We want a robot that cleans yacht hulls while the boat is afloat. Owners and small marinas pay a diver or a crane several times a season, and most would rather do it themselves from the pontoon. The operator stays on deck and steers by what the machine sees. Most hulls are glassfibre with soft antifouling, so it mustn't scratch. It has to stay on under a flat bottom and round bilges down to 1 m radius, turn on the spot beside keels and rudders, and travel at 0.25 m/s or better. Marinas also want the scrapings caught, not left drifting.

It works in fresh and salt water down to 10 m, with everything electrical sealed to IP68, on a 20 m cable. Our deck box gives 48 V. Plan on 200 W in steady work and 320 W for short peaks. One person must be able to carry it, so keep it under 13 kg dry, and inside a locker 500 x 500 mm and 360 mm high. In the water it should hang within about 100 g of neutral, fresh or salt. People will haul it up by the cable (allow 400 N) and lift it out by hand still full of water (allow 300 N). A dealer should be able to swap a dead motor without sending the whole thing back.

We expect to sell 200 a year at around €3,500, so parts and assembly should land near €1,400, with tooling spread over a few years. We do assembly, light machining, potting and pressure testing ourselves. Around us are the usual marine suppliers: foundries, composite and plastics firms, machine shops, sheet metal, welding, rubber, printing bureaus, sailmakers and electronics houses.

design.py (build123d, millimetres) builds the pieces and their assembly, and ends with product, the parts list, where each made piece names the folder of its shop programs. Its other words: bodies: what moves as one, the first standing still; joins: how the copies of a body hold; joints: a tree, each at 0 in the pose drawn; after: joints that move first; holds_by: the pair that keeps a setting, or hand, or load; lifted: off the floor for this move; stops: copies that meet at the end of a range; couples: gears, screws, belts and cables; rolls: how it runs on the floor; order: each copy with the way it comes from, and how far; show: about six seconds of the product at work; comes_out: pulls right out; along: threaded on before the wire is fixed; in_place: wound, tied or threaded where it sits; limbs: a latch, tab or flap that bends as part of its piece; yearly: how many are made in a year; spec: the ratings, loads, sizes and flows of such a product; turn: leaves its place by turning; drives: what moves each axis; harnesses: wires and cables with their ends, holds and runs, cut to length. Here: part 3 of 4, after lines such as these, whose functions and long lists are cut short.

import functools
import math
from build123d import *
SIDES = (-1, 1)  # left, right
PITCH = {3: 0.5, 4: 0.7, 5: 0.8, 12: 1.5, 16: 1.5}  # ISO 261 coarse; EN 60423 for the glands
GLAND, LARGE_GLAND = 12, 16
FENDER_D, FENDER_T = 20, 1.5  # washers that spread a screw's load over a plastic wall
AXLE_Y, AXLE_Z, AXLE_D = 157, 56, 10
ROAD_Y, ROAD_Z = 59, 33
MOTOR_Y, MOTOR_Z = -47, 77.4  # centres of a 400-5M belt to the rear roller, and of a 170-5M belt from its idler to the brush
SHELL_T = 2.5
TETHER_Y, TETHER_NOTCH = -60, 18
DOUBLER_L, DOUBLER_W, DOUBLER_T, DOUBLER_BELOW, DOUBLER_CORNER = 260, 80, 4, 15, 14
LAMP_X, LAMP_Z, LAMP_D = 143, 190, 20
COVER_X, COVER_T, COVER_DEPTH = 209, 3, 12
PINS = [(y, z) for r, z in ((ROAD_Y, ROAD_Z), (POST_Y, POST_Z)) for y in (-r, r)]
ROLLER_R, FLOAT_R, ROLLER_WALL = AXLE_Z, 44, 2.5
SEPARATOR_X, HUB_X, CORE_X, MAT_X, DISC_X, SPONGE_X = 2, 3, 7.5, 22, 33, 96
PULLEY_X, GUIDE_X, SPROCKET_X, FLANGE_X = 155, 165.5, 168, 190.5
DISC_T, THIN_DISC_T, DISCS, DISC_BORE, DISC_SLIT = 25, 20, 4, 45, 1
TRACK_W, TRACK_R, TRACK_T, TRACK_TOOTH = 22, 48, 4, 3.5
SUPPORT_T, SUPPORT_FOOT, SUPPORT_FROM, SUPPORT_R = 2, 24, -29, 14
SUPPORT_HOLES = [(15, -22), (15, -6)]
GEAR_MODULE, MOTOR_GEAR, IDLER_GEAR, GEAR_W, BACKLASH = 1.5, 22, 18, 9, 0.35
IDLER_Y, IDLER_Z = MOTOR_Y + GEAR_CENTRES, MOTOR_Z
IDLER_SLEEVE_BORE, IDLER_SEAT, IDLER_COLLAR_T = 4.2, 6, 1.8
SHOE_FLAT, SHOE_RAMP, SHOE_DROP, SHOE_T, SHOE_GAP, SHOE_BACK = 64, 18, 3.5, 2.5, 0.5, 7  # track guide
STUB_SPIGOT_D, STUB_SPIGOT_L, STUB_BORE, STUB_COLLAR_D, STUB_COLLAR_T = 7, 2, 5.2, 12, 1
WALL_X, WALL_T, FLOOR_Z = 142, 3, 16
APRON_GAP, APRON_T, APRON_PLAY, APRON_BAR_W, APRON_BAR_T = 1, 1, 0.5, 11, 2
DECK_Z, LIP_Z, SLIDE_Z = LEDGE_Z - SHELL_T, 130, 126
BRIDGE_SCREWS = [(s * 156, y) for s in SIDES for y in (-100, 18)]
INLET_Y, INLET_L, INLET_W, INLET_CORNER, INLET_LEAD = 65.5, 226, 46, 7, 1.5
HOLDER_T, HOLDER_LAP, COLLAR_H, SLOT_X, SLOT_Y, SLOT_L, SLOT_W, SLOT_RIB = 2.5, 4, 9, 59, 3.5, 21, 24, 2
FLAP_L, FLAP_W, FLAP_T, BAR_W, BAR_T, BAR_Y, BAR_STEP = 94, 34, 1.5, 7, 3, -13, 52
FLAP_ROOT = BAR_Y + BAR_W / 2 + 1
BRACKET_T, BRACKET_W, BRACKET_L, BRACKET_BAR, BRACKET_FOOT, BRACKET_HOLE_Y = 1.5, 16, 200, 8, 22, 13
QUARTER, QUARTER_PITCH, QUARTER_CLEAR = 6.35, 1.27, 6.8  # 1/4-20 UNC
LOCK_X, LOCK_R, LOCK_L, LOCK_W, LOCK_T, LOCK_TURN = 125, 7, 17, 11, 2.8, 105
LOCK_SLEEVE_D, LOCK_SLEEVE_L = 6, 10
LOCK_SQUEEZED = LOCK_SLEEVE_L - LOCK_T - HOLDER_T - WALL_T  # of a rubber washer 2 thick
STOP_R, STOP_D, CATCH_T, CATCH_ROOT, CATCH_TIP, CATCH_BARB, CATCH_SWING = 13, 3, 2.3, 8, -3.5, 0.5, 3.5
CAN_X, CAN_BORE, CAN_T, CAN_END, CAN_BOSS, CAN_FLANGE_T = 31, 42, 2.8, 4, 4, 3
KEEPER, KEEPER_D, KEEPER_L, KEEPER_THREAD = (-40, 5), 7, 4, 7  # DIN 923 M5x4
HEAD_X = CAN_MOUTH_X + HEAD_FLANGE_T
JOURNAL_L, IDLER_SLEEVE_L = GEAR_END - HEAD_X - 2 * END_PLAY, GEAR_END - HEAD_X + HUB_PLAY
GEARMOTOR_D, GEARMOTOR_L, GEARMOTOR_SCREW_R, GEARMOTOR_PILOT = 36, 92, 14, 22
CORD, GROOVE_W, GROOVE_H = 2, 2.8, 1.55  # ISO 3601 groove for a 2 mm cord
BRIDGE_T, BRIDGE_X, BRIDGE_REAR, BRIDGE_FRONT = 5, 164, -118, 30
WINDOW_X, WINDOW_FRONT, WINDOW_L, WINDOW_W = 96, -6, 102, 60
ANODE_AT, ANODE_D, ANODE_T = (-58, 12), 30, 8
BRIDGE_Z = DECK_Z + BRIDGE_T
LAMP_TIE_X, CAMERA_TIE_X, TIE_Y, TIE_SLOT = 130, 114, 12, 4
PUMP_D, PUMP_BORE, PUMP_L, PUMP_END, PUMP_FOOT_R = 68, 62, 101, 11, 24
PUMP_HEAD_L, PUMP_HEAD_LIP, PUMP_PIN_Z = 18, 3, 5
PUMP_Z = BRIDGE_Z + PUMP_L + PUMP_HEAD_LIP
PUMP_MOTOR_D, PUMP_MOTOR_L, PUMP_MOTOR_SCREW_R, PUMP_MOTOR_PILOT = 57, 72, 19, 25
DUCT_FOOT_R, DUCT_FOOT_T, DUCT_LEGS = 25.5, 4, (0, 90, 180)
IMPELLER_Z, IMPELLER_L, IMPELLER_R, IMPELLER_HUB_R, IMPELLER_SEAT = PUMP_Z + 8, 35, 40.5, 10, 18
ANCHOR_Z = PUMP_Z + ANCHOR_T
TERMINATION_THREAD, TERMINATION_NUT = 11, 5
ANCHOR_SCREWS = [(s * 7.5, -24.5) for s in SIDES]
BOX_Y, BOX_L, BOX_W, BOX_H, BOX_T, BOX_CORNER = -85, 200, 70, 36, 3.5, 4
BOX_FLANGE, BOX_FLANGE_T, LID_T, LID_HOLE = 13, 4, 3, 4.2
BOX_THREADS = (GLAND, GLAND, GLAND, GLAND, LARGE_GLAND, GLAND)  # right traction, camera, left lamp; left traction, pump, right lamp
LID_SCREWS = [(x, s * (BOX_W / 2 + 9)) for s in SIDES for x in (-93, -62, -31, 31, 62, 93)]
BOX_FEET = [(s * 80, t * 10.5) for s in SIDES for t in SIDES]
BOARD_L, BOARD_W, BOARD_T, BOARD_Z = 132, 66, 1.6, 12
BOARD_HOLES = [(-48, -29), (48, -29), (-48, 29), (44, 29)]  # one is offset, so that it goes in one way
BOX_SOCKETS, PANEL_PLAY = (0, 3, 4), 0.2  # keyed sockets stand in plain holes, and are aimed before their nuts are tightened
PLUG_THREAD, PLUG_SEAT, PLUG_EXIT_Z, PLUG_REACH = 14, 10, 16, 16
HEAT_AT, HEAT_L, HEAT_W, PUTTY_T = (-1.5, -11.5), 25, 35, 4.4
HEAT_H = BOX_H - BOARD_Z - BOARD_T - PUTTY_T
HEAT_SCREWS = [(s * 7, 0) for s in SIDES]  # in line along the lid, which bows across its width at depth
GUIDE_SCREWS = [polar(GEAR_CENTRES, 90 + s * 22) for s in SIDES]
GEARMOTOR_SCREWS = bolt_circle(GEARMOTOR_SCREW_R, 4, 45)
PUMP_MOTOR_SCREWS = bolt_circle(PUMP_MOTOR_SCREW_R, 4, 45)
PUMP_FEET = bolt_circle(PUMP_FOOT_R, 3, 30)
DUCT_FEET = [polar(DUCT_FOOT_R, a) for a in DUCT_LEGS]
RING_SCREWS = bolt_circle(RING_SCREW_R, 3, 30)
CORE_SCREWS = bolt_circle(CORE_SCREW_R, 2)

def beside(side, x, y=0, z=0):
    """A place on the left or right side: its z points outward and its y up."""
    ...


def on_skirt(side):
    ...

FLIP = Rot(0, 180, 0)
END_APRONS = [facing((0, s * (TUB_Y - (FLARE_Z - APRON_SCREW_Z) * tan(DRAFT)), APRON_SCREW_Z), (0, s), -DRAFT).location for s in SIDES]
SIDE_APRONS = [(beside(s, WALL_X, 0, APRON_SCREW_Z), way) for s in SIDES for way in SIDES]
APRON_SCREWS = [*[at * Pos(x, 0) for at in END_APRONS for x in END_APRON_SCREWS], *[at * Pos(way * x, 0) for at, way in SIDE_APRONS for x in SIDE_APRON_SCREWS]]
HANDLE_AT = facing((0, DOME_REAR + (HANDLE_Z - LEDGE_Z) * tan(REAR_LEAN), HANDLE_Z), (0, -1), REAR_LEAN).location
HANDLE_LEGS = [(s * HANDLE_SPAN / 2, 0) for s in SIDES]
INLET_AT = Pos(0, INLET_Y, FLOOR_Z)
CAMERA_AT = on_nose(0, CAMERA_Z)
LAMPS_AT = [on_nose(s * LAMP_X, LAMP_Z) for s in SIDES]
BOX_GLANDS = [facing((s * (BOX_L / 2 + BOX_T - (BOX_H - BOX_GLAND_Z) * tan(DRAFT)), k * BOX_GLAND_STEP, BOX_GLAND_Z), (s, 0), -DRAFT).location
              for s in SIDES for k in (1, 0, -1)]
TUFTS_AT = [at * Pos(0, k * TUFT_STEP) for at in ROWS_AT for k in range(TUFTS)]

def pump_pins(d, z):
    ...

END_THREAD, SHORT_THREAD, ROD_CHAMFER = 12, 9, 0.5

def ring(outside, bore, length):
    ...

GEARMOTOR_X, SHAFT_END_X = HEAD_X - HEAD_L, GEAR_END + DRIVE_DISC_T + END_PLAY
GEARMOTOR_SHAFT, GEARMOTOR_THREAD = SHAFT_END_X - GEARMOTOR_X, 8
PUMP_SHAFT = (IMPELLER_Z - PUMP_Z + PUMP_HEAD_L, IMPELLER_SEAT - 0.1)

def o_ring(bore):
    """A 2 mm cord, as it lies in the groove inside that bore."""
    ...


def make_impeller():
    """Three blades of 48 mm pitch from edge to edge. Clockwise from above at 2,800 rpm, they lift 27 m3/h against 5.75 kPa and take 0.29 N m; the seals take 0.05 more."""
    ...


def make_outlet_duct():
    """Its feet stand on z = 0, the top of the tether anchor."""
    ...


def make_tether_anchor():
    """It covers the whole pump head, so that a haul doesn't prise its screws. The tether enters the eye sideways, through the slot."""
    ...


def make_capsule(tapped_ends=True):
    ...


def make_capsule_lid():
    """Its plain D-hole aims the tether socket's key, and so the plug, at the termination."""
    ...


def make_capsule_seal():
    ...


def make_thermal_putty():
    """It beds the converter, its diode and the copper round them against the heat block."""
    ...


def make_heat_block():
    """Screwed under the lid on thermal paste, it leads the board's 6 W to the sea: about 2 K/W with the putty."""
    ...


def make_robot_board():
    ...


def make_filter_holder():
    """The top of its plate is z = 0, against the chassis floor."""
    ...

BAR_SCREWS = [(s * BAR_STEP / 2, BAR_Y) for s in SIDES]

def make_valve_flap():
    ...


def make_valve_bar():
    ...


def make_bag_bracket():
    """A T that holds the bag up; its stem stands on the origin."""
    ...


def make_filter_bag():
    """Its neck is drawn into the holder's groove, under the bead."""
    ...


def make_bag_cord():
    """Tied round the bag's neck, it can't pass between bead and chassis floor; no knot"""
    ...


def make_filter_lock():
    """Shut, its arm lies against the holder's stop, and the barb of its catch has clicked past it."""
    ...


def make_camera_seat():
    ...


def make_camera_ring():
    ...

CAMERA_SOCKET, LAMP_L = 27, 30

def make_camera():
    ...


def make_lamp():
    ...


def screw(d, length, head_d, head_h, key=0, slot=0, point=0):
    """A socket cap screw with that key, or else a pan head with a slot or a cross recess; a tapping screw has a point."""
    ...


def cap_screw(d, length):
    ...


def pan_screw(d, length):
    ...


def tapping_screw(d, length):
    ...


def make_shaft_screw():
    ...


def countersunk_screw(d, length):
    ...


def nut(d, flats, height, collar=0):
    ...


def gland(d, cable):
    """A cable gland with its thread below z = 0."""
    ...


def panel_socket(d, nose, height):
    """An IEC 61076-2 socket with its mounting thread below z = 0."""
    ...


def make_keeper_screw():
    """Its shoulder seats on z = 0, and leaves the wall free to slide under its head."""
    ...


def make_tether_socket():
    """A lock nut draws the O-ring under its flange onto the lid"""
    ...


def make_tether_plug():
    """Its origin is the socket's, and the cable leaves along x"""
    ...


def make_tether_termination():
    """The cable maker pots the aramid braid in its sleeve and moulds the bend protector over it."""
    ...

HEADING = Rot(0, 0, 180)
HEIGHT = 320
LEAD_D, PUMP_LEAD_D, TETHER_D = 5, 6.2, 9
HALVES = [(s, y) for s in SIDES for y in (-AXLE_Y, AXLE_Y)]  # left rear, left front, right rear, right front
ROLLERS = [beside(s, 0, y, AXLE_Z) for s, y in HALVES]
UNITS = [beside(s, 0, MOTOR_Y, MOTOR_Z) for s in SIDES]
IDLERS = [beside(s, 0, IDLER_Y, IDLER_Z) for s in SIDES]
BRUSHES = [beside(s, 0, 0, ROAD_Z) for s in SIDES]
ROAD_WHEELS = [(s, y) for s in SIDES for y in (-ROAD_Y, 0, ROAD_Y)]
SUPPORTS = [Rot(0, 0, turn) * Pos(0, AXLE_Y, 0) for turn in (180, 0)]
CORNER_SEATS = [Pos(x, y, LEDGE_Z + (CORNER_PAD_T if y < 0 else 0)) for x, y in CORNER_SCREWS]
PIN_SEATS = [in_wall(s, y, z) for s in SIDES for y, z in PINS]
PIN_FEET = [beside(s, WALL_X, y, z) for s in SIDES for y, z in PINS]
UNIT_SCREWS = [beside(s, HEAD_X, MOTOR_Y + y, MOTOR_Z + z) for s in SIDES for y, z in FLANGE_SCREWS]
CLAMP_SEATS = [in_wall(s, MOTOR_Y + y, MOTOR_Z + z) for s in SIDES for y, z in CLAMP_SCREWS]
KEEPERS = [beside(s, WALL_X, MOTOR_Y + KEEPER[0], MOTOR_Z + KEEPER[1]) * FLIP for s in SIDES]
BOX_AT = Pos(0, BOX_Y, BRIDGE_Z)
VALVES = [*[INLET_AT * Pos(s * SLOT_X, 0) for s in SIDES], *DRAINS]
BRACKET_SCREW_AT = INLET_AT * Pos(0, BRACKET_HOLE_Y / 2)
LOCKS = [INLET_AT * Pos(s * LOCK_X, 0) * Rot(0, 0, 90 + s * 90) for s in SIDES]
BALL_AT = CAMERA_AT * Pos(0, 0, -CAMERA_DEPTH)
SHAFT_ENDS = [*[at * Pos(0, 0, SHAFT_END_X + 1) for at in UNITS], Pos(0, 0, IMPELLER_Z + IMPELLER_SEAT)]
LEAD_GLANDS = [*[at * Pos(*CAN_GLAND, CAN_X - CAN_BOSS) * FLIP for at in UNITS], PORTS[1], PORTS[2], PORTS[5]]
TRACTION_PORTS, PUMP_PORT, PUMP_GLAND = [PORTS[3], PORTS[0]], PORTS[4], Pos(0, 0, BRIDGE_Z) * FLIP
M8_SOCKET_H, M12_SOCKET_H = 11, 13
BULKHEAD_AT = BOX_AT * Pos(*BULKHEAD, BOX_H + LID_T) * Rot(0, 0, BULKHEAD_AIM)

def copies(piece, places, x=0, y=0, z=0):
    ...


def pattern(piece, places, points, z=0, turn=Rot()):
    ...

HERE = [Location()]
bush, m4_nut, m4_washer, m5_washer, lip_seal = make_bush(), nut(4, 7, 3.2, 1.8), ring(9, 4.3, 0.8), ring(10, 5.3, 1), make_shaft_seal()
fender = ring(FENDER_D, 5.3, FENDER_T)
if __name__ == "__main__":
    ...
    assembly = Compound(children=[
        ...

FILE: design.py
        HEADING * Pos(0, 0, PUMP_Z - PUMP_HEAD_L + 2 + GROOVE_W / 2) * o_ring(PUMP_BORE),  # Pump O-ring-1
        HEADING * Pos(0, 0, IMPELLER_Z) * make_impeller(),  # Impeller-1
        HEADING * Pos(0, 0, ANCHOR_Z) * make_outlet_duct(),  # Outlet duct-1
        HEADING * Pos(0, 0, PUMP_Z) * make_tether_anchor(),  # Tether anchor-1
        HEADING * BOX_AT * make_capsule(),  # Capsule-1
        HEADING * BOX_AT * Pos(0, 0, BOX_H) * make_capsule_lid(),  # Capsule lid-1
        HEADING * BOX_AT * Pos(0, 0, BOX_H - GROOVE_H / 2) * make_capsule_seal(),  # Capsule O-ring-1
        HEADING * BOX_AT * Pos(0, 0, BOARD_Z) * make_robot_board(),  # Robot board-1
        HEADING * BOX_AT * Pos(*HEAT_AT, BOARD_Z + BOARD_T) * make_thermal_putty(),  # Thermal putty-1
        HEADING * BOX_AT * Pos(*HEAT_AT, BOX_H - HEAT_H) * make_heat_block(),  # Heat block-1
        *copies(gland(GLAND, LEAD_D), LEAD_GLANDS),  # Lead gland
        HEADING * PUMP_GLAND * gland(GLAND, PUMP_LEAD_D),  # Pump gland-1
        *copies(panel_socket(GLAND, 8, M8_SOCKET_H), TRACTION_PORTS),  # Traction socket
        HEADING * PUMP_PORT * panel_socket(LARGE_GLAND, 12, M12_SOCKET_H),  # Pump socket-1
        *copies(nut(GLAND, 15, 2.8), [at * FLIP for at in LEAD_GLANDS[2:] + TRACTION_PORTS], z=BOX_T),  # Gland nut
        *copies(nut(LARGE_GLAND, 19, 2.8), [PUMP_PORT * Pos(0, 0, -BOX_T) * FLIP, BULKHEAD_AT * Pos(0, 0, -LID_T) * FLIP]),  # Large gland nut
        HEADING * BULKHEAD_AT * make_tether_socket(),  # Tether socket-1
        HEADING * BULKHEAD_AT * make_tether_plug(),  # Tether plug-1
        HEADING * Pos(0, TETHER_Y, ANCHOR_Z) * make_tether_termination(),  # Tether termination-1
        HEADING * Pos(0, TETHER_Y, PUMP_Z) * FLIP * nut(LARGE_GLAND, 22, TERMINATION_NUT),  # Termination nut-1
        HEADING * INLET_AT * make_filter_holder(),  # Filter holder-1
        *copies(make_valve_flap(), VALVES),  # Valve flap
        *copies(make_valve_bar(), VALVES, y=BAR_Y, z=FLAP_T),  # Valve bar
        HEADING * BRACKET_SCREW_AT * Pos(0, -BRACKET_HOLE_Y) * make_bag_bracket(),  # Bag bracket-1
        HEADING * BRACKET_SCREW_AT * Pos(0, 0, -HOLDER_T) * FLIP * screw(QUARTER, 19, 12.5, 4.4),  # Bracket screw-1
        HEADING * BRACKET_SCREW_AT * Pos(0, 0, BRACKET_T) * ring(15.9, 7.1, 1.6),  # Bracket washer-1
        HEADING * BRACKET_SCREW_AT * Pos(0, 0, BRACKET_T + 1.6) * nut(QUARTER, 11.1, 5.7, 2.3),  # Bracket nut-1
        HEADING * INLET_AT * make_filter_bag(),  # Filter bag-1
        HEADING * INLET_AT * make_bag_cord(),  # Bag cord-1
        *copies(make_filter_lock(), LOCKS),  # Filter lock
        HEADING * BALL_AT * make_camera(),  # Camera-1
        HEADING * BALL_AT * make_camera_seat(),  # Camera seat-1
        HEADING * BALL_AT * FLIP * make_camera_ring(),  # Camera ring-1
        *copies(make_lamp(), LAMPS_AT),  # Lamp
        *copies(nut(LAMP_D, 24, 5), [at * FLIP for at in LAMPS_AT], z=SHELL_T),  # Lamp nut
        *pattern(cap_screw(4, 35), [CAMERA_AT], RING_SCREWS),  # Camera screw
        *pattern(tapping_screw(4.8, 25), [HANDLE_AT], HANDLE_LEGS, -SHELL_T - DOUBLER_T - FENDER_T, FLIP),  # Handle screw
        *copies(tapping_screw(4.2, 19), [at * Pos(0, 0, 1) for at in CORNER_SEATS] + [Pos(*p, BRIDGE_Z) for p in BRIDGE_SCREWS]),  # Deck screw
        *copies(m5_washer, CORNER_SEATS),  # Corner washer
        *copies(tapping_screw(2.9, 9.5), APRON_SCREWS, z=APRON_T + APRON_BAR_T),  # Apron screw
        *copies(tapping_screw(3.5, 13), [*[BOX_AT * Pos(*p, BOX_H + LID_T) for p in LID_SCREWS], *[BOX_AT * Pos(*p, -BRIDGE_T) * FLIP for p in BOX_FEET]]),  # Capsule screw
        *copies(tapping_screw(3.5, 13), [on_skirt(s) for s in SIDES]),  # Skirt screw
        *pattern(tapping_screw(2.9, 9.5), ROLLERS, CORE_SCREWS, CORE_X - ROLLER_WALL, FLIP),  # Separator screw
        *pattern(tapping_screw(2.9, 9.5), [BOX_AT], BOARD_HOLES, BOARD_Z + BOARD_T),  # Board screw
        *copies(pan_screw(5, 12), [beside(s, COVER_X, y, z) for s in SIDES for y, z in PINS]),  # Cover screw
        *copies(screw(5, 12, 9.5, 3, slot=1.2), ROLLERS, z=COVER_X + 1),  # Axle screw
        *copies(cap_screw(5, 50), BRUSHES, z=COVER_X + STUB_COLLAR_T),  # Brush screw
        *copies(pan_screw(5, 16), PIN_SEATS, z=FENDER_T),  # Pin screw
        *copies(fender, [*PIN_FEET, *PIN_SEATS, *[HANDLE_AT * Pos(*p, -SHELL_T - DOUBLER_T) * FLIP for p in HANDLE_LEGS], *CLAMP_SEATS]),  # Fender washer
        *copies(m5_washer, ROLLERS, z=COVER_X),  # Axle washer
        *copies(pan_screw(4, 10), UNIT_SCREWS, z=0.8),  # Unit screw
        *copies(m4_washer, UNIT_SCREWS),  # Unit washer
        *copies(pan_screw(5, 12), CLAMP_SEATS, z=FENDER_T),  # Nut plate screw
        *copies(make_keeper_screw(), KEEPERS),  # Keeper screw
        *copies(cap_screw(4, 35), IDLERS, z=HEAD_X + IDLER_SLEEVE_L + IDLER_COLLAR_T),  # Idler screw
        *pattern(pan_screw(4, 16), UNITS, GUIDE_SCREWS, HEAD_X + SHOE_BACK),  # Guide screw
        *copies(ring(12, 4.3, 1), UNITS, z=SHAFT_END_X),  # Shaft washer
        *pattern(pan_screw(3, 20), UNITS, GEARMOTOR_SCREWS, HEAD_X),  # Gearmotor sealing screw
        *pattern(pan_screw(4, 25), HERE, PUMP_MOTOR_SCREWS, PUMP_Z),  # Pump sealing screw
        *pattern(pan_screw(3, 10), [BOX_AT * Pos(HEAT_AT)], HEAT_SCREWS, BOX_H + LID_T),  # Lid sealing screw
        *copies(countersunk_screw(3, 8), pump_pins(PUMP_D - 0.08, BRIDGE_Z + PUMP_L - PUMP_PIN_Z)),  # Can screw
        *pattern(pan_screw(4, 12), HERE, ANCHOR_SCREWS, ANCHOR_Z),  # Head screw
        *pattern(pan_screw(4, 16), HERE, DUCT_FEET, ANCHOR_Z + DUCT_FOOT_T),  # Duct screw
        *pattern(pan_screw(4, 12), HERE, PUMP_FEET, DECK_Z - 0.8, FLIP),  # Pump foot screw
        *pattern(m4_washer, HERE, PUMP_FEET, DECK_Z, FLIP),  # Pump foot washer
        HEADING * Pos(*ANODE_AT, BRIDGE_Z + ANODE_T) * pan_screw(4, 20),  # Anode screw-1
        HEADING * Pos(*ANODE_AT, DECK_Z) * FLIP * m4_nut,  # Anode nut-1
        *copies(make_shaft_screw(), SHAFT_ENDS),  # Shaft screw
        *pattern(pan_screw(4, 12), SUPPORTS, SUPPORT_HOLES, DECK_Z),  # Support screw
        *pattern(m4_nut, SUPPORTS, SUPPORT_HOLES, DECK_Z - WALL_T - SUPPORT_T, FLIP),  # Support nut
        *pattern(pan_screw(3, 8), VALVES[:2], BAR_SCREWS, -HOLDER_T, FLIP),  # Valve screw
        *pattern(pan_screw(3, 8), VALVES[2:], BAR_SCREWS, -WALL_T, FLIP),  # Valve screw
        *copies(ring(LOCK_SLEEVE_D, 4.3, LOCK_SLEEVE_L), LOCKS, z=-HOLDER_T - LOCK_T),  # Lock sleeve
        *copies(pan_screw(4, 20), [at * FLIP for at in LOCKS], z=HOLDER_T + LOCK_T),  # Lock screw
        *copies(ring(10, LOCK_SLEEVE_D, 2), LOCKS, z=WALL_T),  # Lock friction washer
        *copies(m4_washer, LOCKS, z=WALL_T + LOCK_SQUEEZED),  # Lock washer
        *copies(m4_nut, LOCKS, z=WALL_T + LOCK_SQUEEZED + 0.8),  # Lock nut
    ])


def headed(thing):
    """The same lists and tables, with every point and direction in them turned by HEADING."""
    if isinstance(thing, dict):
        return {key: headed(value) for key, value in thing.items()}
    if not isinstance(thing, (list, tuple)):
        return thing
    if len(thing) == 3 and all(isinstance(value, (int, float)) for value in thing):
        return [round(value, 6) for value in (HEADING * Pos(*thing)).position]
    return [headed(value) for value in thing]


def named(piece, *numbers):
    return [f"{piece}-{k}" for k in numbers]

def run(piece, count, lot=1):
    """The names in the lot-th run of count copies."""
    return named(piece, *range((lot - 1) * count + 1, lot * count + 1))


def put(names, way=None, travel=40):
    names = [names] if isinstance(names, str) else names
    return {"put": names, "from": list(way), "travel": travel} if way else {"put": names}


def spot(at, z=0):
    return list((at * Pos(0, 0, z)).position)


def way_of(at, sense=1):
    return list(Plane(at).z_dir * sense)


def hinge(name, moves, at, axis=(1, 0, 0), **more):
    return {"name": name, "type": "hinge", "on": "frame", "moves": moves, "at": list(at), "axis": list(axis), **more}


def made(name, material, finish, **more):
    return {name: {"folder": name.lower().replace(" ", "_"), "material": material, "finish": finish, **more}}


def thread(male, d, pitch, z0, z1, x=0, y=0):
    return {"male": male, "d": d, "pitch": pitch, "from": [x, y, z0], "to": [x, y, z1]}


ABOVE, BELOW = (0, 0, 1), (0, 0, -1)
HANDS = [(1, -1, "left"), (2, 1, "right")]
WHITE, BLACK = "#f0eff2 plastic", "black plastic"
STEEL, ACETAL, ALUMINIUM, SHEET = "stainless steel 316", "acetal (POM)", "aluminium 6061-T6", "aluminium 5052-H32"
GEARMOTOR = "DC gear motor 36 mm, 24 V 20 W, 25:1, 136 rpm, 1 N m, shaft with cross hole and end thread, with Hall encoder and suppression capacitors"
PUMP_MOTOR = "brushless motor 57 mm, 48 V DC 105 W, 2800 rpm, 0.35 N m, with Hall sensors and built-in commutation"
# Screws and sleeves in the aluminium of the pump and the motor heads go in with a marine jointing compound
FASTENERS = {  # the machine screws that have no lock nut carry a polyamide locking patch, which their sizes don't say
    "Camera screw": "ISO4762 M4x35", "Handle screw": "TAPPING 4.8x25", "Deck screw": "TAPPING 4.2x19", "Capsule screw": "TAPPING 3.5x13",
    "Skirt screw": "TAPPING 3.5x13", "Separator screw": "TAPPING 2.9x9.5", "Board screw": "TAPPING 2.9x9.5", "Cover screw": "ISO7045 M5x12",
    "Brush screw": "ISO4762 M5x50", "Pin screw": "ISO7045 M5x16", "Drive pin": "ISO2338 3x20", "Axle washer": "ISO7089 M5",
    "Corner washer": "ISO7089 M5", "Apron screw": "TAPPING 2.9x9.5", "Unit washer": "ISO7089 M4", "Guide screw": "ISO7045 M4x16",
    "Unit screw": "ISO7045 M4x10", "Idler screw": "ISO4762 M4x35", "Nut plate screw": "ISO7045 M5x12", "Can screw": "ISO10642 M3x8", "Head screw": "ISO7045 M4x12",
    "Duct screw": "ISO7045 M4x16", "Pump foot screw": "ISO7045 M4x12", "Pump foot washer": "ISO7089 M4", "Anode screw": "ISO7045 M4x20", "Anode nut": "ISO10511 M4",
    "Support screw": "ISO7045 M4x12",
    "Support nut": "ISO10511 M4", "Valve screw": "ISO7045 M3x8", "Lock screw": "ISO7045 M4x20", "Lock washer": "ISO7089 M4", "Lock nut": "ISO10511 M4",
    "Fender washer": "fender washer 5.3 x 20 x 1.5, A4", "Bracket washer": "flat washer 1/4 SAE, 316", "Shaft washer": "large washer 4.3 x 12 x 1, A4",
}


def roller_parts(k):
    singles = ("Roller core", "Wheel flange", "Separator", "Thin float disc", "Belt washer", "Sponge ring", "Brush mat", "Bush")
    return [f"{name}-{k}" for name in singles] + [f"Bush-{k + 4}"] + run("Float disc", DISCS, k) + run("Separator screw", 2, k)


def roller_steps(k, side):
    out, middle = (side, 0, 0), (-side, 0, 0)
    return {"group": f"half roller {k}", "steps": [
        put(f"Roller core-{k}"), put(f"Wheel flange-{k}", out), put(f"Bush-{k + 4}", out), put(f"Bush-{k}", middle),
        *[put(name, middle, 180) for name in (f"Belt washer-{k}", f"Thin float disc-{k}", *reversed(run("Float disc", DISCS, k)), f"Separator-{k}")],
        put(run("Separator screw", 2, k), middle), put(f"Sponge ring-{k}", middle, 180), put(f"Brush mat-{k}", middle, 120)]}


def apron_steps():
    ends = [(END_APRONS[k - 1], "End", [k], run("Apron screw", 4, k)) for k in (1, 2)]
    sides = [(SIDE_APRONS[2 * k - 1][0], "Side", [2 * k - 1, 2 * k], run("Apron screw", 4, k + 2)) for k in (1, 2)]
    return [put(names, way_of(at), 15) for at, kind, numbers, screws in ends + sides
            for names in (named(f"{kind} apron", *numbers), named(f"{kind} apron bar", *numbers), screws)]


def unit_steps(k, side, hand):
    """The keeper screw holds the unit in the wall, and leaves it free to slide."""
    out, middle = (side, 0, 0), (-side, 0, 0)
    return [{"group": f"{hand} traction unit", "steps": [
        put(f"Motor head-{k}"), put(f"Shaft seal-{2 * k - 1}", middle), put(f"Shaft seal-{2 * k}", middle), put(f"Motor O-ring-{k}", middle),
        put([f"Gearmotor-{k}", f"Gearmotor shaft-{k}"], middle, 60), put(run("Gearmotor sealing screw", 4, k), out),
        put(f"Motor can-{k}", middle, 130), put(f"Lead gland-{k}", middle), put(f"Nut plate-{k}", middle, 150),
        put(run("Unit washer", 3, k), out), put(run("Unit screw", 3, k), out)]},
        put(f"@{hand} traction unit", out, 200), put(f"Keeper screw-{k}", middle, 20)]


def belt_setting(k, side):
    """Both covers are on, and the axles at their working centres. The unit is drawn forward in its slots with 45 N, and clamped from inside the open tub."""
    return [put(run("Fender washer", 3, k + 6), (-side, 0, 0), 20), put(run("Nut plate screw", 3, k), (-side, 0, 0), 25)]


def side_steps(k, side, hand):
    """The belts go on before the gears mesh."""
    out, middle = (side, 0, 0), (-side, 0, 0)
    return [{"group": f"{hand} brush drive", "steps": [put(f"Idler pulley-{k}"), put(f"Idler sleeve-{k}", out), {"put": [f"Brush belt-{k}"], "in_place": "wound"}]},
            put(f"@{hand} brush drive", out), put(f"Idler screw-{k}", out),
            {"put": [f"Drive belt-{k}"], "in_place": "wound"}, put(f"Motor pulley-{k}", out), put(f"Drive pin-{k}", ABOVE, 20),
            *[put(f"{name}-{k}", out) for name in ("Drive disc", "Shaft washer", "Shaft screw")],
            put(f"Track guide-{k}", out, 60), put(run("Guide screw", 2, k), out),
            put(run("Wheel spacer", 2, k), out, 80), put(named("Road wheel", 3 * k - 2, 3 * k), out, 60), {"put": [f"Track-{k}"], "in_place": "wound"},
            {"group": f"{hand} cover", "steps": [put(f"Side cover-{k}"), put(run("Axle spacer", 2, k), middle), put(f"Brush stub-{k}", out, 60),
                                                 put(f"Road wheel-{3 * k - 1}", middle)]},
            put(f"@{hand} cover", out), put(run("Cover screw", 4, k), out),
            put(run("Axle washer", 2, k), out), put([*run("Axle screw", 2, k), f"Brush screw-{k}"], out)]


def wires(far, cores):
    """cores: net, pin, size and colour, amps."""
    return [[net, f"board.{pin}", f"{far}.{pin}", wire, amps] for net, pin, wire, amps in cores]


def cable(kind, d, near, cores, contacts=None):
    """contacts: the unit's pin for each net, where it is not that of the near end."""
    return [{"kind": kind, "d": d, "from": near, "to": "unit",
             "cores": [[net, str(pin), str(contacts[net] if contacts else pin), wire.split()[-1], amps] for net, pin, wire, amps in cores]}]


def on_board(ref, **more):
    return {"board": "Robot board-1", "ref": ref, "keyed": "each lead reaches only the header behind its port", **more}


def gripped(copy, at):
    return {"by": copy, "at": spot(at, 14), "along": way_of(at)}


def tie(side, x, y, z, along):
    return {"tie": "Bridge-1", "at": [side * x, y, z], "along": along}


def unit_leads(name, ref, socket, port, plug, motor, gland_copy, gland_at, depth, held, via, kind, d, cores):
    """A pigtail from the board to a socket of the capsule, and the unit's own lead, which plugs in there. The motor lies depth behind its gland."""
    inside, first, second = LENGTHS[name]
    return [{"name": f"{name} pigtail", "after": "Board screw-4", "runs": [["board", inside, "socket"]], "wires": wires("socket", cores),
             "ends": {"board": on_board(ref), "socket": {"on": socket, "by": "solder", "at": spot(port, -8), "out": way_of(port, -1), "row": [0, 1, 0], "pitch": 2.2}}},
            {"name": f"{name} lead", "after": "Deck screw-8", "cables": cable(kind, d, "plug", cores),
             "ends": {"plug": {"on": socket, "out": way_of(port), "fitted_in_place": True, **plug},
                      "unit": {"on": motor, "by": "lead", "at": spot(gland_at, -depth), "out": way_of(gland_at)}},
             "holds": {"tie": held, "can": gripped(gland_copy, gland_at)},
             "runs": [["plug", first, via[0], "tie", second, *via[1:], "can", depth + 14, "unit"]]}]


def traction_leads(k, side, hand):
    """The lead leaves the capsule on the far side, and crosses over the other unit."""
    port, at, tag = TRACTION_PORTS[k - 1], LEAD_GLANDS[k - 1], hand[0].upper()
    return unit_leads(f"{hand.title()} traction", f"J{k + 1}", f"Traction socket-{k}", port, {"by": "M8 5", "at": spot(port, M8_SOCKET_H), "exit": [0, 1, 0]},
                      f"Gearmotor-{k}", f"Lead gland-{k}", at, GEARMOTOR_X - GEARMOTOR_L - CAN_X + CAN_BOSS,
                      tie(-side, 98, WINDOW_FRONT - LEAD_D / 2 - 0.3, DECK_Z + 2, [1, 0, 0.5 * -side]),
                      [[-side * 125, -20, 162], [-side * 32, spot(at)[1], 112]], "5x0.25 PUR cable", LEAD_D,
                      [(f"M{tag}1", 1, "0.25 mm2 red", 1.1), (f"M{tag}2", 2, "0.25 mm2 black", 1.1), ("+5V", 3, "0.25 mm2 brown", 0.01),
                       (f"HALL{tag}", 4, "0.25 mm2 white", 0.01), ("GND", 5, "0.25 mm2 blue", 0.01)])


def nose_lead(name, side, k, ref, copy, socket, via, tie_x, kind, cores, contacts=None, **plug):
    """Through a gland to the camera or a lamp, with slack to plug it in while the shell's nose is lifted."""
    (inside, first, second), at = LENGTHS[name], LEAD_GLANDS[k - 1]
    return {"name": f"{name} lead", "after": "Deck screw-8", "wires": wires("strip", cores), "cables": cable(kind, LEAD_D, "strip", cores, contacts),
            "ends": {"board": on_board(ref, fitted_in_place=True), "strip": {"by": "strip", "on": f"Lead gland-{k}", "at": spot(at, -8), "along": way_of(at)},
                     "unit": {"on": copy, "by": f"M8 {max(len(cores), 3)}", "at": spot(socket), "out": way_of(socket, -1), **plug}},
            "holds": {"gland": gripped(f"Lead gland-{k}", at), "tie": tie(side, tie_x, TIE_Y, BRIDGE_Z + LEAD_D / 2 + 0.3, [0, 1, 0])},
            "runs": [["board", inside, "strip", 22, "gland", first, via[0], "tie", second, *via[1:], "unit"]]}


# Free lengths: inside the capsule, to the tie on the bridge, and on to the unit
LENGTHS = {"Left traction": (28, 78, 150), "Right traction": (28, 78, 140), "Pump": (22, 165, 150),
           "Camera": (28, 145, 250), "Left lamp": (28, 160, 225), "Right lamp": (28, 170, 225), "Tether": (110, 82, 100, 20)}
TETHER_HOLDS = {"anchor": PUMP_Z, "boot": HEIGHT - 6}
SLEEVE_END = Pos(0, TETHER_Y - 13, HEIGHT + 93) * Rot(15, 0, 0)  # a sleeve stiffens the tether above its boot
TETHER_CORES = [("RS485_A", 1, "0.25 mm2", "white", 0.05), ("RS485_B", 4, "0.25 mm2", "green", 0.05), ("VIDEO_P", 2, "0.25 mm2", "yellow", 0.02),
                ("VIDEO_N", 5, "0.25 mm2", "grey", 0.02), ("VIN", 3, "1.5 mm2", "red", 4.2), ("GND", 6, "1.5 mm2", "black", 4.2)]
PIGTAIL = {"0.25 mm2": "0.25 mm2", "1.5 mm2": "0.75 mm2"}  # the wire inside the capsule for each size of core
LAMP_CONTACTS = {"AUX": 1, "LAMP": 3}  # M8 three-pole, IEC 61076-2-104: 1 brown, 3 blue, 4 free
# Rails: 48 V from the 320 W supply box on deck, through 20 m of 1.5 mm2 pair (0.47 ohm), plug, socket and pigtail to J1 and fuse F1, 7 A.
# At rated load that is 4.0 A, 192 W, with 1.9 V lost on the way; with both tracks at their peak 5.4 A, and with the pump at its peak too 6.5 A.
# Pump motor: 48 V, 2.6 A and 3.7 at peak, by fuse F2, switch Q1 and a shunt, J4, pigtail, M12 socket, lead. U1 makes 24 V, 2.6 A and 4.9 at peak; U2 5 V.
# Left and right gearmotor with Hall encoder: bridges U3 and U4, which limit at 2.3 A, J2 and J3, pigtails, M8 sockets, leads.
# AUX is 24 V behind fuse F3. Camera: AUX, J5, camera lead, video straight to the tether. Lamps: AUX, Q3, J6 and J7, lamp leads.
# Stop: the switch on the supply box cuts the tether; on an alarm or a lost link the controller turns Q1, U3 and U4 off.
# Out of the water the pump's current falls to a fifth, and the controller stops it.
HARNESSES = [
    *[harness for hand in HANDS for harness in traction_leads(*hand)],
    *unit_leads("Pump", "J4", "Pump socket-1", PUMP_PORT, {"by": "M12 power", "at": spot(PUMP_PORT, M12_SOCKET_H), "exit": [0, 0.7, 0.7]},
                "Pump motor-1", "Pump gland-1", PUMP_GLAND, PUMP_Z - PUMP_HEAD_L - PUMP_MOTOR_L - BRIDGE_Z,
                tie(1, 90, BRIDGE_FRONT + PUMP_LEAD_D / 2 + 0.3, DECK_Z + 2, [1, 0, 0.9]), [[150, -25, 196], [52, 24, 108], [22, 8, 97]], "4x0.5 PUR cable", PUMP_LEAD_D,
                [("SPEED", 1, "0.5 mm2 white", 0.01), ("TACHO", 2, "0.5 mm2 yellow", 0.01), ("VPUMP", 3, "0.5 mm2 red", 2.6), ("ISP", 4, "0.5 mm2 black", 2.6)]),
    nose_lead("Camera", -1, 3, "J5", "Camera-1", BALL_AT * Pos(0, 0, -CAMERA_SOCKET), [[-155, -55, 176], [-98, 70, 160], [-10, 100, 160]], CAMERA_TIE_X,
              "4x0.14 twisted pair PUR cable", [("AUX", 1, "0.14 mm2 brown", 0.1), ("VIDEO_P", 2, "0.14 mm2 white", 0.02), ("GND", 3, "0.14 mm2 blue", 0.1),
                                                ("VIDEO_N", 4, "0.14 mm2 black", 0.02)], exit=list(BELOW)),
    *[nose_lead(f"{hand.title()} lamp", s, 3 + k, f"J{5 + k}", f"Lamp-{k}", LAMPS_AT[k - 1] * Pos(0, 0, -LAMP_L),
                [[s * 166, -78, 156], [s * 130, 75, 172], [s * 152, 35, 195], [s * 145, 70, 222]], LAMP_TIE_X,
                "2x0.25 PUR cable", [("AUX", 1, "0.25 mm2 brown", 0.13), ("LAMP", 2, "0.25 mm2 blue", 0.13)], LAMP_CONTACTS) for k, s, hand in HANDS],
    {"name": "Tether pigtail", "after": "Deck screw-8",  # long enough to plug in with the lid held off
     "ends": {"board": {"board": "Robot board-1", "ref": "J1"},
              "socket": {"on": "Tether socket-1", "by": "lead", "at": spot(BULKHEAD_AT, -8), "out": list(BELOW), "row": [1, 0, 0], "pitch": 2.2}},
     "runs": [["board", LENGTHS["Tether"][0], *[spot(BOX_AT * Pos(p)) for p in ((0, 21, 25), (-20, 14, 30), (-42, 4, 29))], "socket"]],
     "wires": wires("socket", [(net, pin, f"{PIGTAIL[size]} {colour}", amps) for net, pin, size, colour, amps in TETHER_CORES])},
    {"name": "Tether", "after": "Tether plug-1",
     "ends": {"plug": {"on": "Tether socket-1", "drawn": "Tether plug-1", "by": "M17 6", "at": spot(BULKHEAD_AT * Pos(PLUG_REACH, 0), PLUG_EXIT_Z),
                       "out": list(Plane(BULKHEAD_AT).x_dir), "fitted_in_place": True},  # moulded on after termination and nut
              "deck": {"by": "open", "at": spot(SLEEVE_END, LENGTHS["Tether"][3]), "out": way_of(SLEEVE_END, -1)}},
     "holds": {**{name: {"by": "Tether termination-1", "at": [0, TETHER_Y, z], "along": list(ABOVE)} for name, z in TETHER_HOLDS.items()},
               "sleeve end": {"at": spot(SLEEVE_END), "along": way_of(SLEEVE_END)}},
     "runs": [["plug", LENGTHS["Tether"][1], "anchor", TETHER_HOLDS["boot"] - TETHER_HOLDS["anchor"], "boot"],
              {"via": ["boot", LENGTHS["Tether"][2], "sleeve end"], "cover": "grey sleeve"}, ["sleeve end", LENGTHS["Tether"][3], "deck"]],
     "cables": [{"kind": "2x1.5 + 4x0.25 twisted pair PUR cable with aramid braid", "d": TETHER_D, "from": "plug", "to": "deck",
                 "cores": [[net, str(pin), str(pin), f"{colour} {size}", amps] for net, pin, size, colour, amps in TETHER_CORES]}]},
]

product = {
    "name": "Underwater boat hull cleaning robot",
    "yearly": 200,
    "pieces": {
        **made("Chassis", "ASA", "#d8d8d8 plastic"), **made("Shell", "ASA", "#77747c plastic"), **made("Handle", "PA12", WHITE),
        **made("Side cover", "ASA", WHITE), **made("Outlet guard", "PA12", WHITE), **made("Central support", STEEL, "stainless steel"),
        **made("Roller axle", STEEL, "stainless steel"), **made("Brush axle", STEEL, "stainless steel"),
        **made("Brush stub", STEEL, "stainless steel"), **made("Idler sleeve", STEEL, "stainless steel"), **made("Cover pin", STEEL, "stainless steel"),
        **made("End apron", "rubber EPDM", "black rubber"), **made("Side apron", "rubber EPDM", "black rubber"),
        **made("End apron bar", ACETAL, BLACK), **made("Side apron bar", ACETAL, BLACK), **made("Handle doubler", "ASA", "#77747c plastic"), **made("Corner pad", "ASA", "#77747c plastic"),
        **made("Track guide", "PA12", WHITE), **made("Nut plate", STEEL, "stainless steel"), **made("Cover post", ACETAL, WHITE),
        **made("Roller core", "ASA", WHITE), **made("Wheel flange", "ASA", WHITE), **made("Separator", "ASA", WHITE), **made("Bush", ACETAL, WHITE),
        **made("Float disc", "foam", "#e6e6e0 foam"), **made("Thin float disc", "foam", "#e6e6e0 foam"),  # firm closed-cell polyethylene, 150 kg/m3
        **made("Crown float", "foam", "#e6e6e0 foam"),  # rigid closed-cell polyurethane
        **made("Sponge ring", "foam", "#c9c8a2 foam"),  # PVA sponge
        **made("Belt washer", ACETAL, WHITE), **made("Brush mat", "rubber NR", "#8a5a24 rubber"), **made("Track", "TPU", "#a3641c rubber"),
        **made("Axle spacer", ACETAL, WHITE), **made("Wheel spacer", ACETAL, WHITE), **made("Road wheel", ACETAL, WHITE),
        **made("Motor pulley", "PA12", WHITE), **made("Drive disc", "PA12", WHITE), **made("Idler pulley", "PA12", WHITE), **made("Brush core", ACETAL, BLACK),
        **made("Motor can", "PBT-GF30", BLACK), **made("Motor head", ALUMINIUM, "aluminium"),
        **made("Bridge", ALUMINIUM, "aluminium"), **made("Pump can", ALUMINIUM, "aluminium"), **made("Pump head", ALUMINIUM, "aluminium"),
        **made("Impeller", "PA12", "#26284a plastic"), **made("Outlet duct", "PA12", "#26284a plastic"), **made("Tether anchor", ALUMINIUM, "aluminium"),
        **made("Capsule", "PBT-GF30", BLACK, threads=[{"male": False, "d": d, "pitch": PITCH[d], "from": spot(at), "to": spot(at, -BOX_T)}
                                                      for k, (at, d) in enumerate(zip(BOX_GLANDS, BOX_THREADS)) if k not in BOX_SOCKETS]),
        **made("Capsule lid", SHEET, "aluminium"), **made("Heat block", ALUMINIUM, "aluminium"), **made("Robot board", "FR4", "green plastic"),
        **made("Filter holder", "PA12", WHITE), **made("Valve flap", "rubber EPDM", "black rubber"), **made("Valve bar", STEEL, "stainless steel"),
        **made("Bag bracket", STEEL, "stainless steel"), **made("Filter lock", "PA12", WHITE),
        **made("Camera seat", ACETAL, BLACK), **made("Camera ring", ACETAL, BLACK),
        "Drive belt": {"bought": "toothed belt HTD 400-5M-9, polyurethane with aramid cords", "material": "TPU", "finish": "black rubber", "grams": 14},
        "Brush belt": {"bought": "toothed belt HTD 170-5M-9, polyurethane with aramid cords", "material": "TPU", "finish": "black rubber", "grams": 6},
        "Bristle tuft": {"bought": "tuft of nylon bristles 0.5 mm, medium, set with a wire anchor", "material": "PA6", "finish": "#e8e4d0 plastic", "grams": 0.3},
        "Gearmotor": {"bought": GEARMOTOR, "finish": "zinc steel", "grams": 360, "threads": [thread(False, 3, PITCH[3], 0, -8, *p) for p in GEARMOTOR_SCREWS]},
        "Gearmotor shaft": {"bought": GEARMOTOR, "material": STEEL, "finish": "stainless steel", "grams": 25,
                            "threads": [thread(False, 4, PITCH[4], GEARMOTOR_SHAFT, GEARMOTOR_SHAFT - GEARMOTOR_THREAD)]},
        "Pump motor": {"bought": PUMP_MOTOR, "finish": "black paint", "grams": 700, "threads": [thread(False, 4, PITCH[4], 0, -8, *p) for p in PUMP_MOTOR_SCREWS]},
        "Pump motor shaft": {"bought": PUMP_MOTOR, "material": STEEL, "finish": "stainless steel", "grams": 22,
                             "threads": [thread(False, 4, PITCH[4], sum(PUMP_SHAFT), sum(PUMP_SHAFT) - END_THREAD)]},
        "Motor O-ring": {"bought": "O-ring 38 x 2 NBR 70", "material": "rubber NBR", "finish": "black rubber"},
        "Pump O-ring": {"bought": "O-ring 58 x 2 NBR 70", "material": "rubber NBR", "finish": "black rubber"},
        "Capsule O-ring": {"bought": "O-ring 172 x 2 NBR 70", "material": "rubber NBR", "finish": "black rubber"},
        "Lock friction washer": {"bought": "EPDM washer 6 x 10 x 2", "material": "rubber EPDM", "finish": "black rubber"},
        "Lock sleeve": {"bought": "spacer sleeve 6 x 4.3 x 10, A4", "material": STEEL, "finish": "stainless steel"},
        "Anode": {"bought": "zinc disc anode 30 x 8 for an M4 screw", "material": "zinc", "finish": "zinc"},
        "Shaft seal": {"bought": "rotary pressure lip seal 8 x 16 x 5 NBR, 3 bar, stainless spring", "material": "rubber NBR", "finish": "black rubber", "grams": 2},
        "Lead gland": {"bought": "cable gland M12x1.5 IP68, polyamide, with entry seal, 3 to 6.5 mm", "material": "PA6", "finish": BLACK, "threads": [thread(True, GLAND, 1.5, 0, -8)]},
        "Pump gland": {"bought": "cable gland M12x1.5 IP68, polyamide, with entry seal, 4 to 7 mm", "material": "PA6", "finish": BLACK, "threads": [thread(True, GLAND, 1.5, 0, -8)]},
        "Tether socket": {"bought": "bulkhead socket 6-pole IP68, 10 A, polyamide, M16x1.5 with a flat and an O-ring, potted contacts with leads", "material": "PA6-GF30", "finish": BLACK,
                          "grams": 8, "threads": [thread(True, LARGE_GLAND, 1.5, 0, -8), thread(True, PLUG_THREAD, 1, PLUG_SEAT, 3.5)]},
        "Tether plug": {"bought": "right-angle plug 6-pole IP68, 10 A, with locking ring, moulded on the tether", "material": "PA6", "finish": BLACK, "grams": 14,
                        "threads": [thread(False, PLUG_THREAD, 1, 4.5, PLUG_SEAT)]},  # only its ring turns
        "Tether termination": {"bought": "strain relief termination M16x1.5, 316 sleeve with the aramid braid potted in, 1200 N, bend protector moulded on the tether",
                               "material": STEEL, "finish": "#6e5560 plastic", "grams": 35, "threads": [thread(True, LARGE_GLAND, 1.5, 0, -TERMINATION_THREAD)]},
        "Termination nut": {"bought": "thin nut M16x1.5, A4", "material": STEEL, "finish": "stainless steel", "threads": [thread(False, LARGE_GLAND, 1.5, 0, TERMINATION_NUT)]},
        "Traction socket": {"bought": "panel socket M8 5-pole IP68, 3 A, M12x1.5 with O-ring, solder cups", "finish": "stainless steel", "grams": 9,
                            "threads": [thread(True, GLAND, 1.5, 0, -8)]},
        "Pump socket": {"bought": "panel socket M12 power T-coded 4-pole IP68, 12 A, M16x1.5 with O-ring, solder cups", "finish": "stainless steel", "grams": 18,
                        "threads": [thread(True, LARGE_GLAND, 1.5, 0, -8)]},
        **{name: {"bought": f"gland lock nut M{d}x1.5, nickel-plated brass", "material": "brass C360", "finish": "chrome", "threads": [thread(False, d, 1.5, 0, 2.8)]}
           for name, d in (("Gland nut", GLAND), ("Large gland nut", LARGE_GLAND))},
        "Thermal putty": {"bought": "thermal gap filler putty, 3 W/m K", "material": "silicone", "finish": "#8fa3b8 rubber", "grams": 11},
        "Filter bag": {"bought": "nylon mesh filter bag, 180 micron, hemmed", "material": "fabric", "finish": "white fabric", "grams": 20},  # sewn to size by a supplier
        "Bag cord": {"bought": "braided polyester cord 2.5 mm, 0.7 m", "material": "fabric", "finish": "white fabric", "grams": 3},
        "Axle screw": {"bought": "slotted pan head screw DIN 85 M5x12 A4", "material": STEEL, "finish": "stainless steel", "threads": [thread(True, 5, PITCH[5], 0, -12)]},
        "Keeper screw": {"bought": "slotted shoulder screw DIN 923 M5x4 A4, with locking patch", "material": STEEL, "finish": "stainless steel",
                         "threads": [thread(True, 5, PITCH[5], 0, -KEEPER_THREAD)]},
        "Shaft screw": {"bought": "cross-head screw with collar DIN 967 M4x8 A4, with locking patch", "material": STEEL, "finish": "stainless steel",
                        "threads": [thread(True, 4, PITCH[4], 0, -8)]},
        "Bracket screw": {"bought": "pan head screw 1/4-20 UNC x 3/4, 316", "material": STEEL, "finish": "stainless steel",
                          "threads": [thread(True, QUARTER, QUARTER_PITCH, 0, -19)]},
        "Bracket nut": {"bought": "nylon insert locknut 1/4-20 UNC, 7/16 across flats, 316", "material": STEEL, "finish": "stainless steel",
                        "threads": [thread(False, QUARTER, QUARTER_PITCH, 0, 8)]},
        "Camera": {"bought": "underwater ball camera 40 mm IP68, 9 to 30 V 2 W, balanced video, M8 socket", "finish": BLACK, "grams": 70},
        "Lamp": {"bought": "underwater LED lamp IP68, 24 V 3 W 280 lm, M20x1.5 body, M8 socket", "finish": "stainless steel", "grams": 40,
                 "threads": [thread(True, LAMP_D, 1.5, 0, 8 - LAMP_L)]},
        "Lamp nut": {"bought": "ring nut M20x1.5, polyamide", "material": "PA6", "finish": BLACK, "threads": [thread(False, LAMP_D, 1.5, 0, 5)]},
        "Gearmotor sealing screw": {"bought": "pan head sealing screw M3x20 A4, O-ring under the head", "material": STEEL, "finish": "stainless steel",
                                    "threads": [thread(True, 3, PITCH[3], 0, -20)]},
        "Pump sealing screw": {"bought": "pan head sealing screw M4x25 A4, O-ring under the head", "material": STEEL, "finish": "stainless steel",
                               "threads": [thread(True, 4, PITCH[4], 0, -25)]},
        "Lid sealing screw": {"bought": "pan head sealing screw M3x10 A4, O-ring under the head", "material": STEEL, "finish": "stainless steel",
                              "threads": [thread(True, 3, PITCH[3], 0, -10)]},
        **{name: {"bought": size, "material": STEEL, "finish": "stainless steel"} for name, size in FASTENERS.items()},
    },
    "bodies": {
        "frame": ["Chassis-1"],
        **{f"{hand} {end} roller": roller_parts(2 * k - 1 + j) for k, _, hand in HANDS for j, end in enumerate(("rear", "front"))},
        **{f"{hand} motor": [f"{name}-{k}" for name in ("Gearmotor shaft", "Motor pulley", "Drive disc", "Drive pin", "Shaft washer", "Shaft screw")] for k, _, hand in HANDS},
        **{f"{hand} idler": [f"Idler pulley-{k}"] for k, _, hand in HANDS},
        **{f"{hand} brush": [f"Brush core-{k}", *run("Bristle tuft", len(TUFTS_AT), k), f"Bush-{8 + k}"] for k, _, hand in HANDS},
        **{f"road wheel {k}": [f"Road wheel-{k}"] for k in range(1, 7)},
        "impeller": ["Pump motor shaft-1", "Impeller-1", "Shaft screw-3"],
        "camera": ["Camera-1"],
        **{f"{hand} lock": [f"Filter lock-{k}"] for k, _, hand in HANDS},
        "filter": ["Filter holder-1", *run("Valve flap", 2), *run("Valve bar", 2), *run("Valve screw", 4), "Filter bag-1", "Bag cord-1",
                   "Bag bracket-1", "Bracket screw-1", "Bracket washer-1", "Bracket nut-1"],
    },
    "joins": [
        # Tufts are punched in by a brush machine with a wire anchor that bites the hole; the putty only clings
        # The guard is a bayonet: it is put on and turned until three detents click
        *[join for k in range(1, 5) for join in (
            [f"Wheel flange-{k}", f"Roller core-{k}", "glue"], [f"Bush-{k}", f"Roller core-{k}", "press"], [f"Bush-{k + 4}", f"Wheel flange-{k}", "press"],
            [f"Brush mat-{k}", f"Separator-{k}", "press"], [f"Sponge ring-{k}", f"Thin float disc-{k}", "press"],
            *[[disc, f"Roller core-{k}", "press"] for disc in (*run("Float disc", DISCS, k), f"Thin float disc-{k}")])],
        *[join for k in (1, 2) for join in (
            [f"Bush-{8 + k}", f"Brush core-{k}", "press"], *[[tuft, f"Brush core-{k}", "press"] for tuft in run("Bristle tuft", len(TUFTS_AT), k)],
            *[[seal, f"Motor head-{k}", "press"] for seal in run("Shaft seal", 2, k)])],
        *[[seal, "Pump head-1", "press"] for seal in run("Shaft seal", 2, 3)],
        *[[name, "Shell-1", "glue"] for name in (*run("Crown float", 2), "Handle doubler-1", *run("Corner pad", 2))],
        ["Thermal putty-1", "Heat block-1", "glue"],
        ["Outlet guard-1", "Outlet duct-1", "snap"], ["Bag cord-1", "Filter bag-1", "tie"],
    ],
    "joints": headed([
        *[joint for k, s, hand in HANDS for joint in (
            hinge(f"{hand} drive", f"{hand} rear roller", (s * SPONGE_X, -AXLE_Y, AXLE_Z)),
            hinge(f"{hand} front roller", f"{hand} front roller", (s * SPONGE_X, AXLE_Y, AXLE_Z)),
            hinge(f"{hand} motor", f"{hand} motor", (s * HEAD_X, MOTOR_Y, MOTOR_Z)),
            hinge(f"{hand} idler", f"{hand} idler", (s * GUIDE_X, IDLER_Y, IDLER_Z)),
            hinge(f"{hand} brush", f"{hand} brush", (s * SPONGE_X, 0, ROAD_Z)),
            hinge(f"{hand} lock", f"{hand} lock", (s * LOCK_X, INLET_Y, FLOOR_Z), ABOVE, range=[0, LOCK_TURN], after={f"{hand} catch": CATCH_SWING},
                  holds_by=[f"Filter lock-{k}", "Filter holder-1"]))],
        *[hinge(f"road wheel {k}", f"road wheel {k}", (s * (SPROCKET_X + TRACK_W / 2), y, ROAD_Z)) for k, (s, y) in enumerate(ROAD_WHEELS, 1)],
        hinge("impeller", "impeller", (0, 0, IMPELLER_Z), ABOVE),
        # The ring stops the camera's tilt and lean; only the lead limits its turn
        {"name": "camera", "type": "ball", "on": "frame", "moves": "camera", "at": spot(BALL_AT), "axis": way_of(BALL_AT), "range": dict.fromkeys(("tilt", "lean", "turn"), [-30, 30]),
         "holds_by": ["Camera ring-1", "Camera-1"]},
        {"name": "filter", "type": "slide", "on": "frame", "moves": "filter", "at": spot(INLET_AT), "axis": list(BELOW), "range": [0, 130],
         "comes_out": True, "lifted": True, "after": {"left lock": 90, "right lock": 90}, "holds_by": ["Filter lock-1", "Filter holder-1"]},
    ]),
    "stops": [{"joint": f"{hand} lock", "at": at, "between": [f"Filter lock-{k}", other]}
              for k, _, hand in HANDS for at, other in ((0, "Filter holder-1"), (LOCK_TURN, "Chassis-1"))],
    "couples": [couple for k, _, hand in HANDS for couple in (
        {"follows": f"{hand} motor", "drive": f"{hand} drive", "between": [f"Motor pulley-{k}", f"Roller core-{2 * k - 1}"], "belt": f"Drive belt-{k}"},
        {"follows": f"{hand} front roller", "drive": f"{hand} drive", "between": named("Roller core", 2 * k, 2 * k - 1), "belt": f"Track-{k}"},
        {"follows": f"{hand} idler", "drive": f"{hand} motor", "ratio": -MOTOR_GEAR / IDLER_GEAR, "between": [f"Idler pulley-{k}", f"Motor pulley-{k}"]},
        {"follows": f"{hand} brush", "drive": f"{hand} idler", "between": [f"Brush core-{k}", f"Idler pulley-{k}"], "belt": f"Brush belt-{k}"},
        *[{"follows": f"road wheel {n}", "drive": f"{hand} drive", "between": [f"Road wheel-{n}", f"Roller core-{2 * k - 1}"], "belt": f"Track-{k}"}
          for n in range(3 * k - 2, 3 * k + 1)])],
    "drives": [
        *[{"joint": f"{hand} drive", "by": [f"Gearmotor-{k}", f"Gearmotor shaft-{k}"], "rated": 2.5, "peak": 6, "speed": 294} for k, _, hand in HANDS],
        {"joint": "impeller", "by": ["Pump motor-1", "Pump motor shaft-1"], "rated": 0.35, "peak": 0.45, "speed": 16800},
    ],
    "limbs": [*[{"name": name, "of": f"Valve flap-{k}", "box": [[-FLAP_L, FLAP_ROOT, -1], [FLAP_L, FLAP_W, FLAP_T + 1]],
                 "at": headed(spot(at * Pos(0, FLAP_ROOT), FLAP_T)), "axis": headed(list(Plane(at).x_dir)), "range": [0, swing]}
                for k, (name, at, swing) in enumerate(zip(("left flap", "right flap", "drain flap", "nose drain flap"), VALVES, (70, 70, 30, 45)), 1)],
              *[{"name": f"{hand} catch", "of": f"Filter lock-{k}", "box": [[LOCK_L - CATCH_T - 1, CATCH_TIP - 1, -HOLDER_T - LOCK_T - 1], [LOCK_L + 1, CATCH_ROOT, 0]],
                 "at": headed(spot(LOCKS[k - 1] * Pos(LOCK_L - CATCH_T / 2, CATCH_ROOT), -HOLDER_T - LOCK_T / 2)), "axis": list(ABOVE), "range": [0, CATCH_SWING]}
                for k, _, hand in HANDS]],
    "harnesses": headed(HARNESSES),
    "rolls": {"along": headed([0, 1, 0]), "wheels": [[joint, f"Sponge ring-{k}"] for k, joint in enumerate(("left drive", "left front roller", "right drive", "right front roller"), 1)]},
    "order": headed([
        put("Chassis-1"), put(run("Central support", 2), BELOW, 150), put(run("Support screw", 4), ABOVE), put(run("Support nut", 4), BELOW, 15),
        *apron_steps(),
        *[step for k, s, hand in HANDS for step in (
            put(run("Fender washer", 4, k + 2), (-s, 0, 0), 20), put(run("Pin screw", 4, k), (-s, 0, 0), 25),
            put(run("Fender washer", 4, k), (s, 0, 0), 70), put(run("Cover pin", 2, k) + run("Cover post", 2, k), (s, 0, 0), 70))],
        put(run("Valve flap", 2, 2), BELOW), put(run("Valve bar", 2, 2), BELOW), put(run("Valve screw", 4, 2), ABOVE, 140),
        {"group": "filter", "steps": [
            put("Filter holder-1"), put(run("Valve flap", 2), ABOVE), put(run("Valve bar", 2), ABOVE), put(run("Valve screw", 4), BELOW), put("Bag bracket-1", ABOVE),
            put("Bracket screw-1", BELOW), put("Bracket washer-1", ABOVE, 20), put("Bracket nut-1", ABOVE, 20),
            *[{"put": [name], "in_place": "tied"} for name in ("Filter bag-1", "Bag cord-1")]]},
        put("@filter", BELOW, 140),
        *[put(run(name, 2), BELOW) for name in ("Filter lock", "Lock sleeve", "Lock screw")],
        *[put(run(name, 2), ABOVE, 15) for name in ("Lock friction washer", "Lock washer", "Lock nut")],
        *[step for hand in HANDS for step in unit_steps(*hand)],
        *[roller_steps(k, s) for k, (s, _) in enumerate(HALVES, 1)],
        *[step for k, end in ((1, "rear"), (2, "front")) for step in (
            {"group": f"{end} roller", "steps": [put(f"Roller axle-{k}"), put(f"@half roller {k}", (-1, 0, 0), 220), put(f"@half roller {k + 2}", (1, 0, 0), 220)]},
            put(f"@{end} roller", BELOW, 130))],
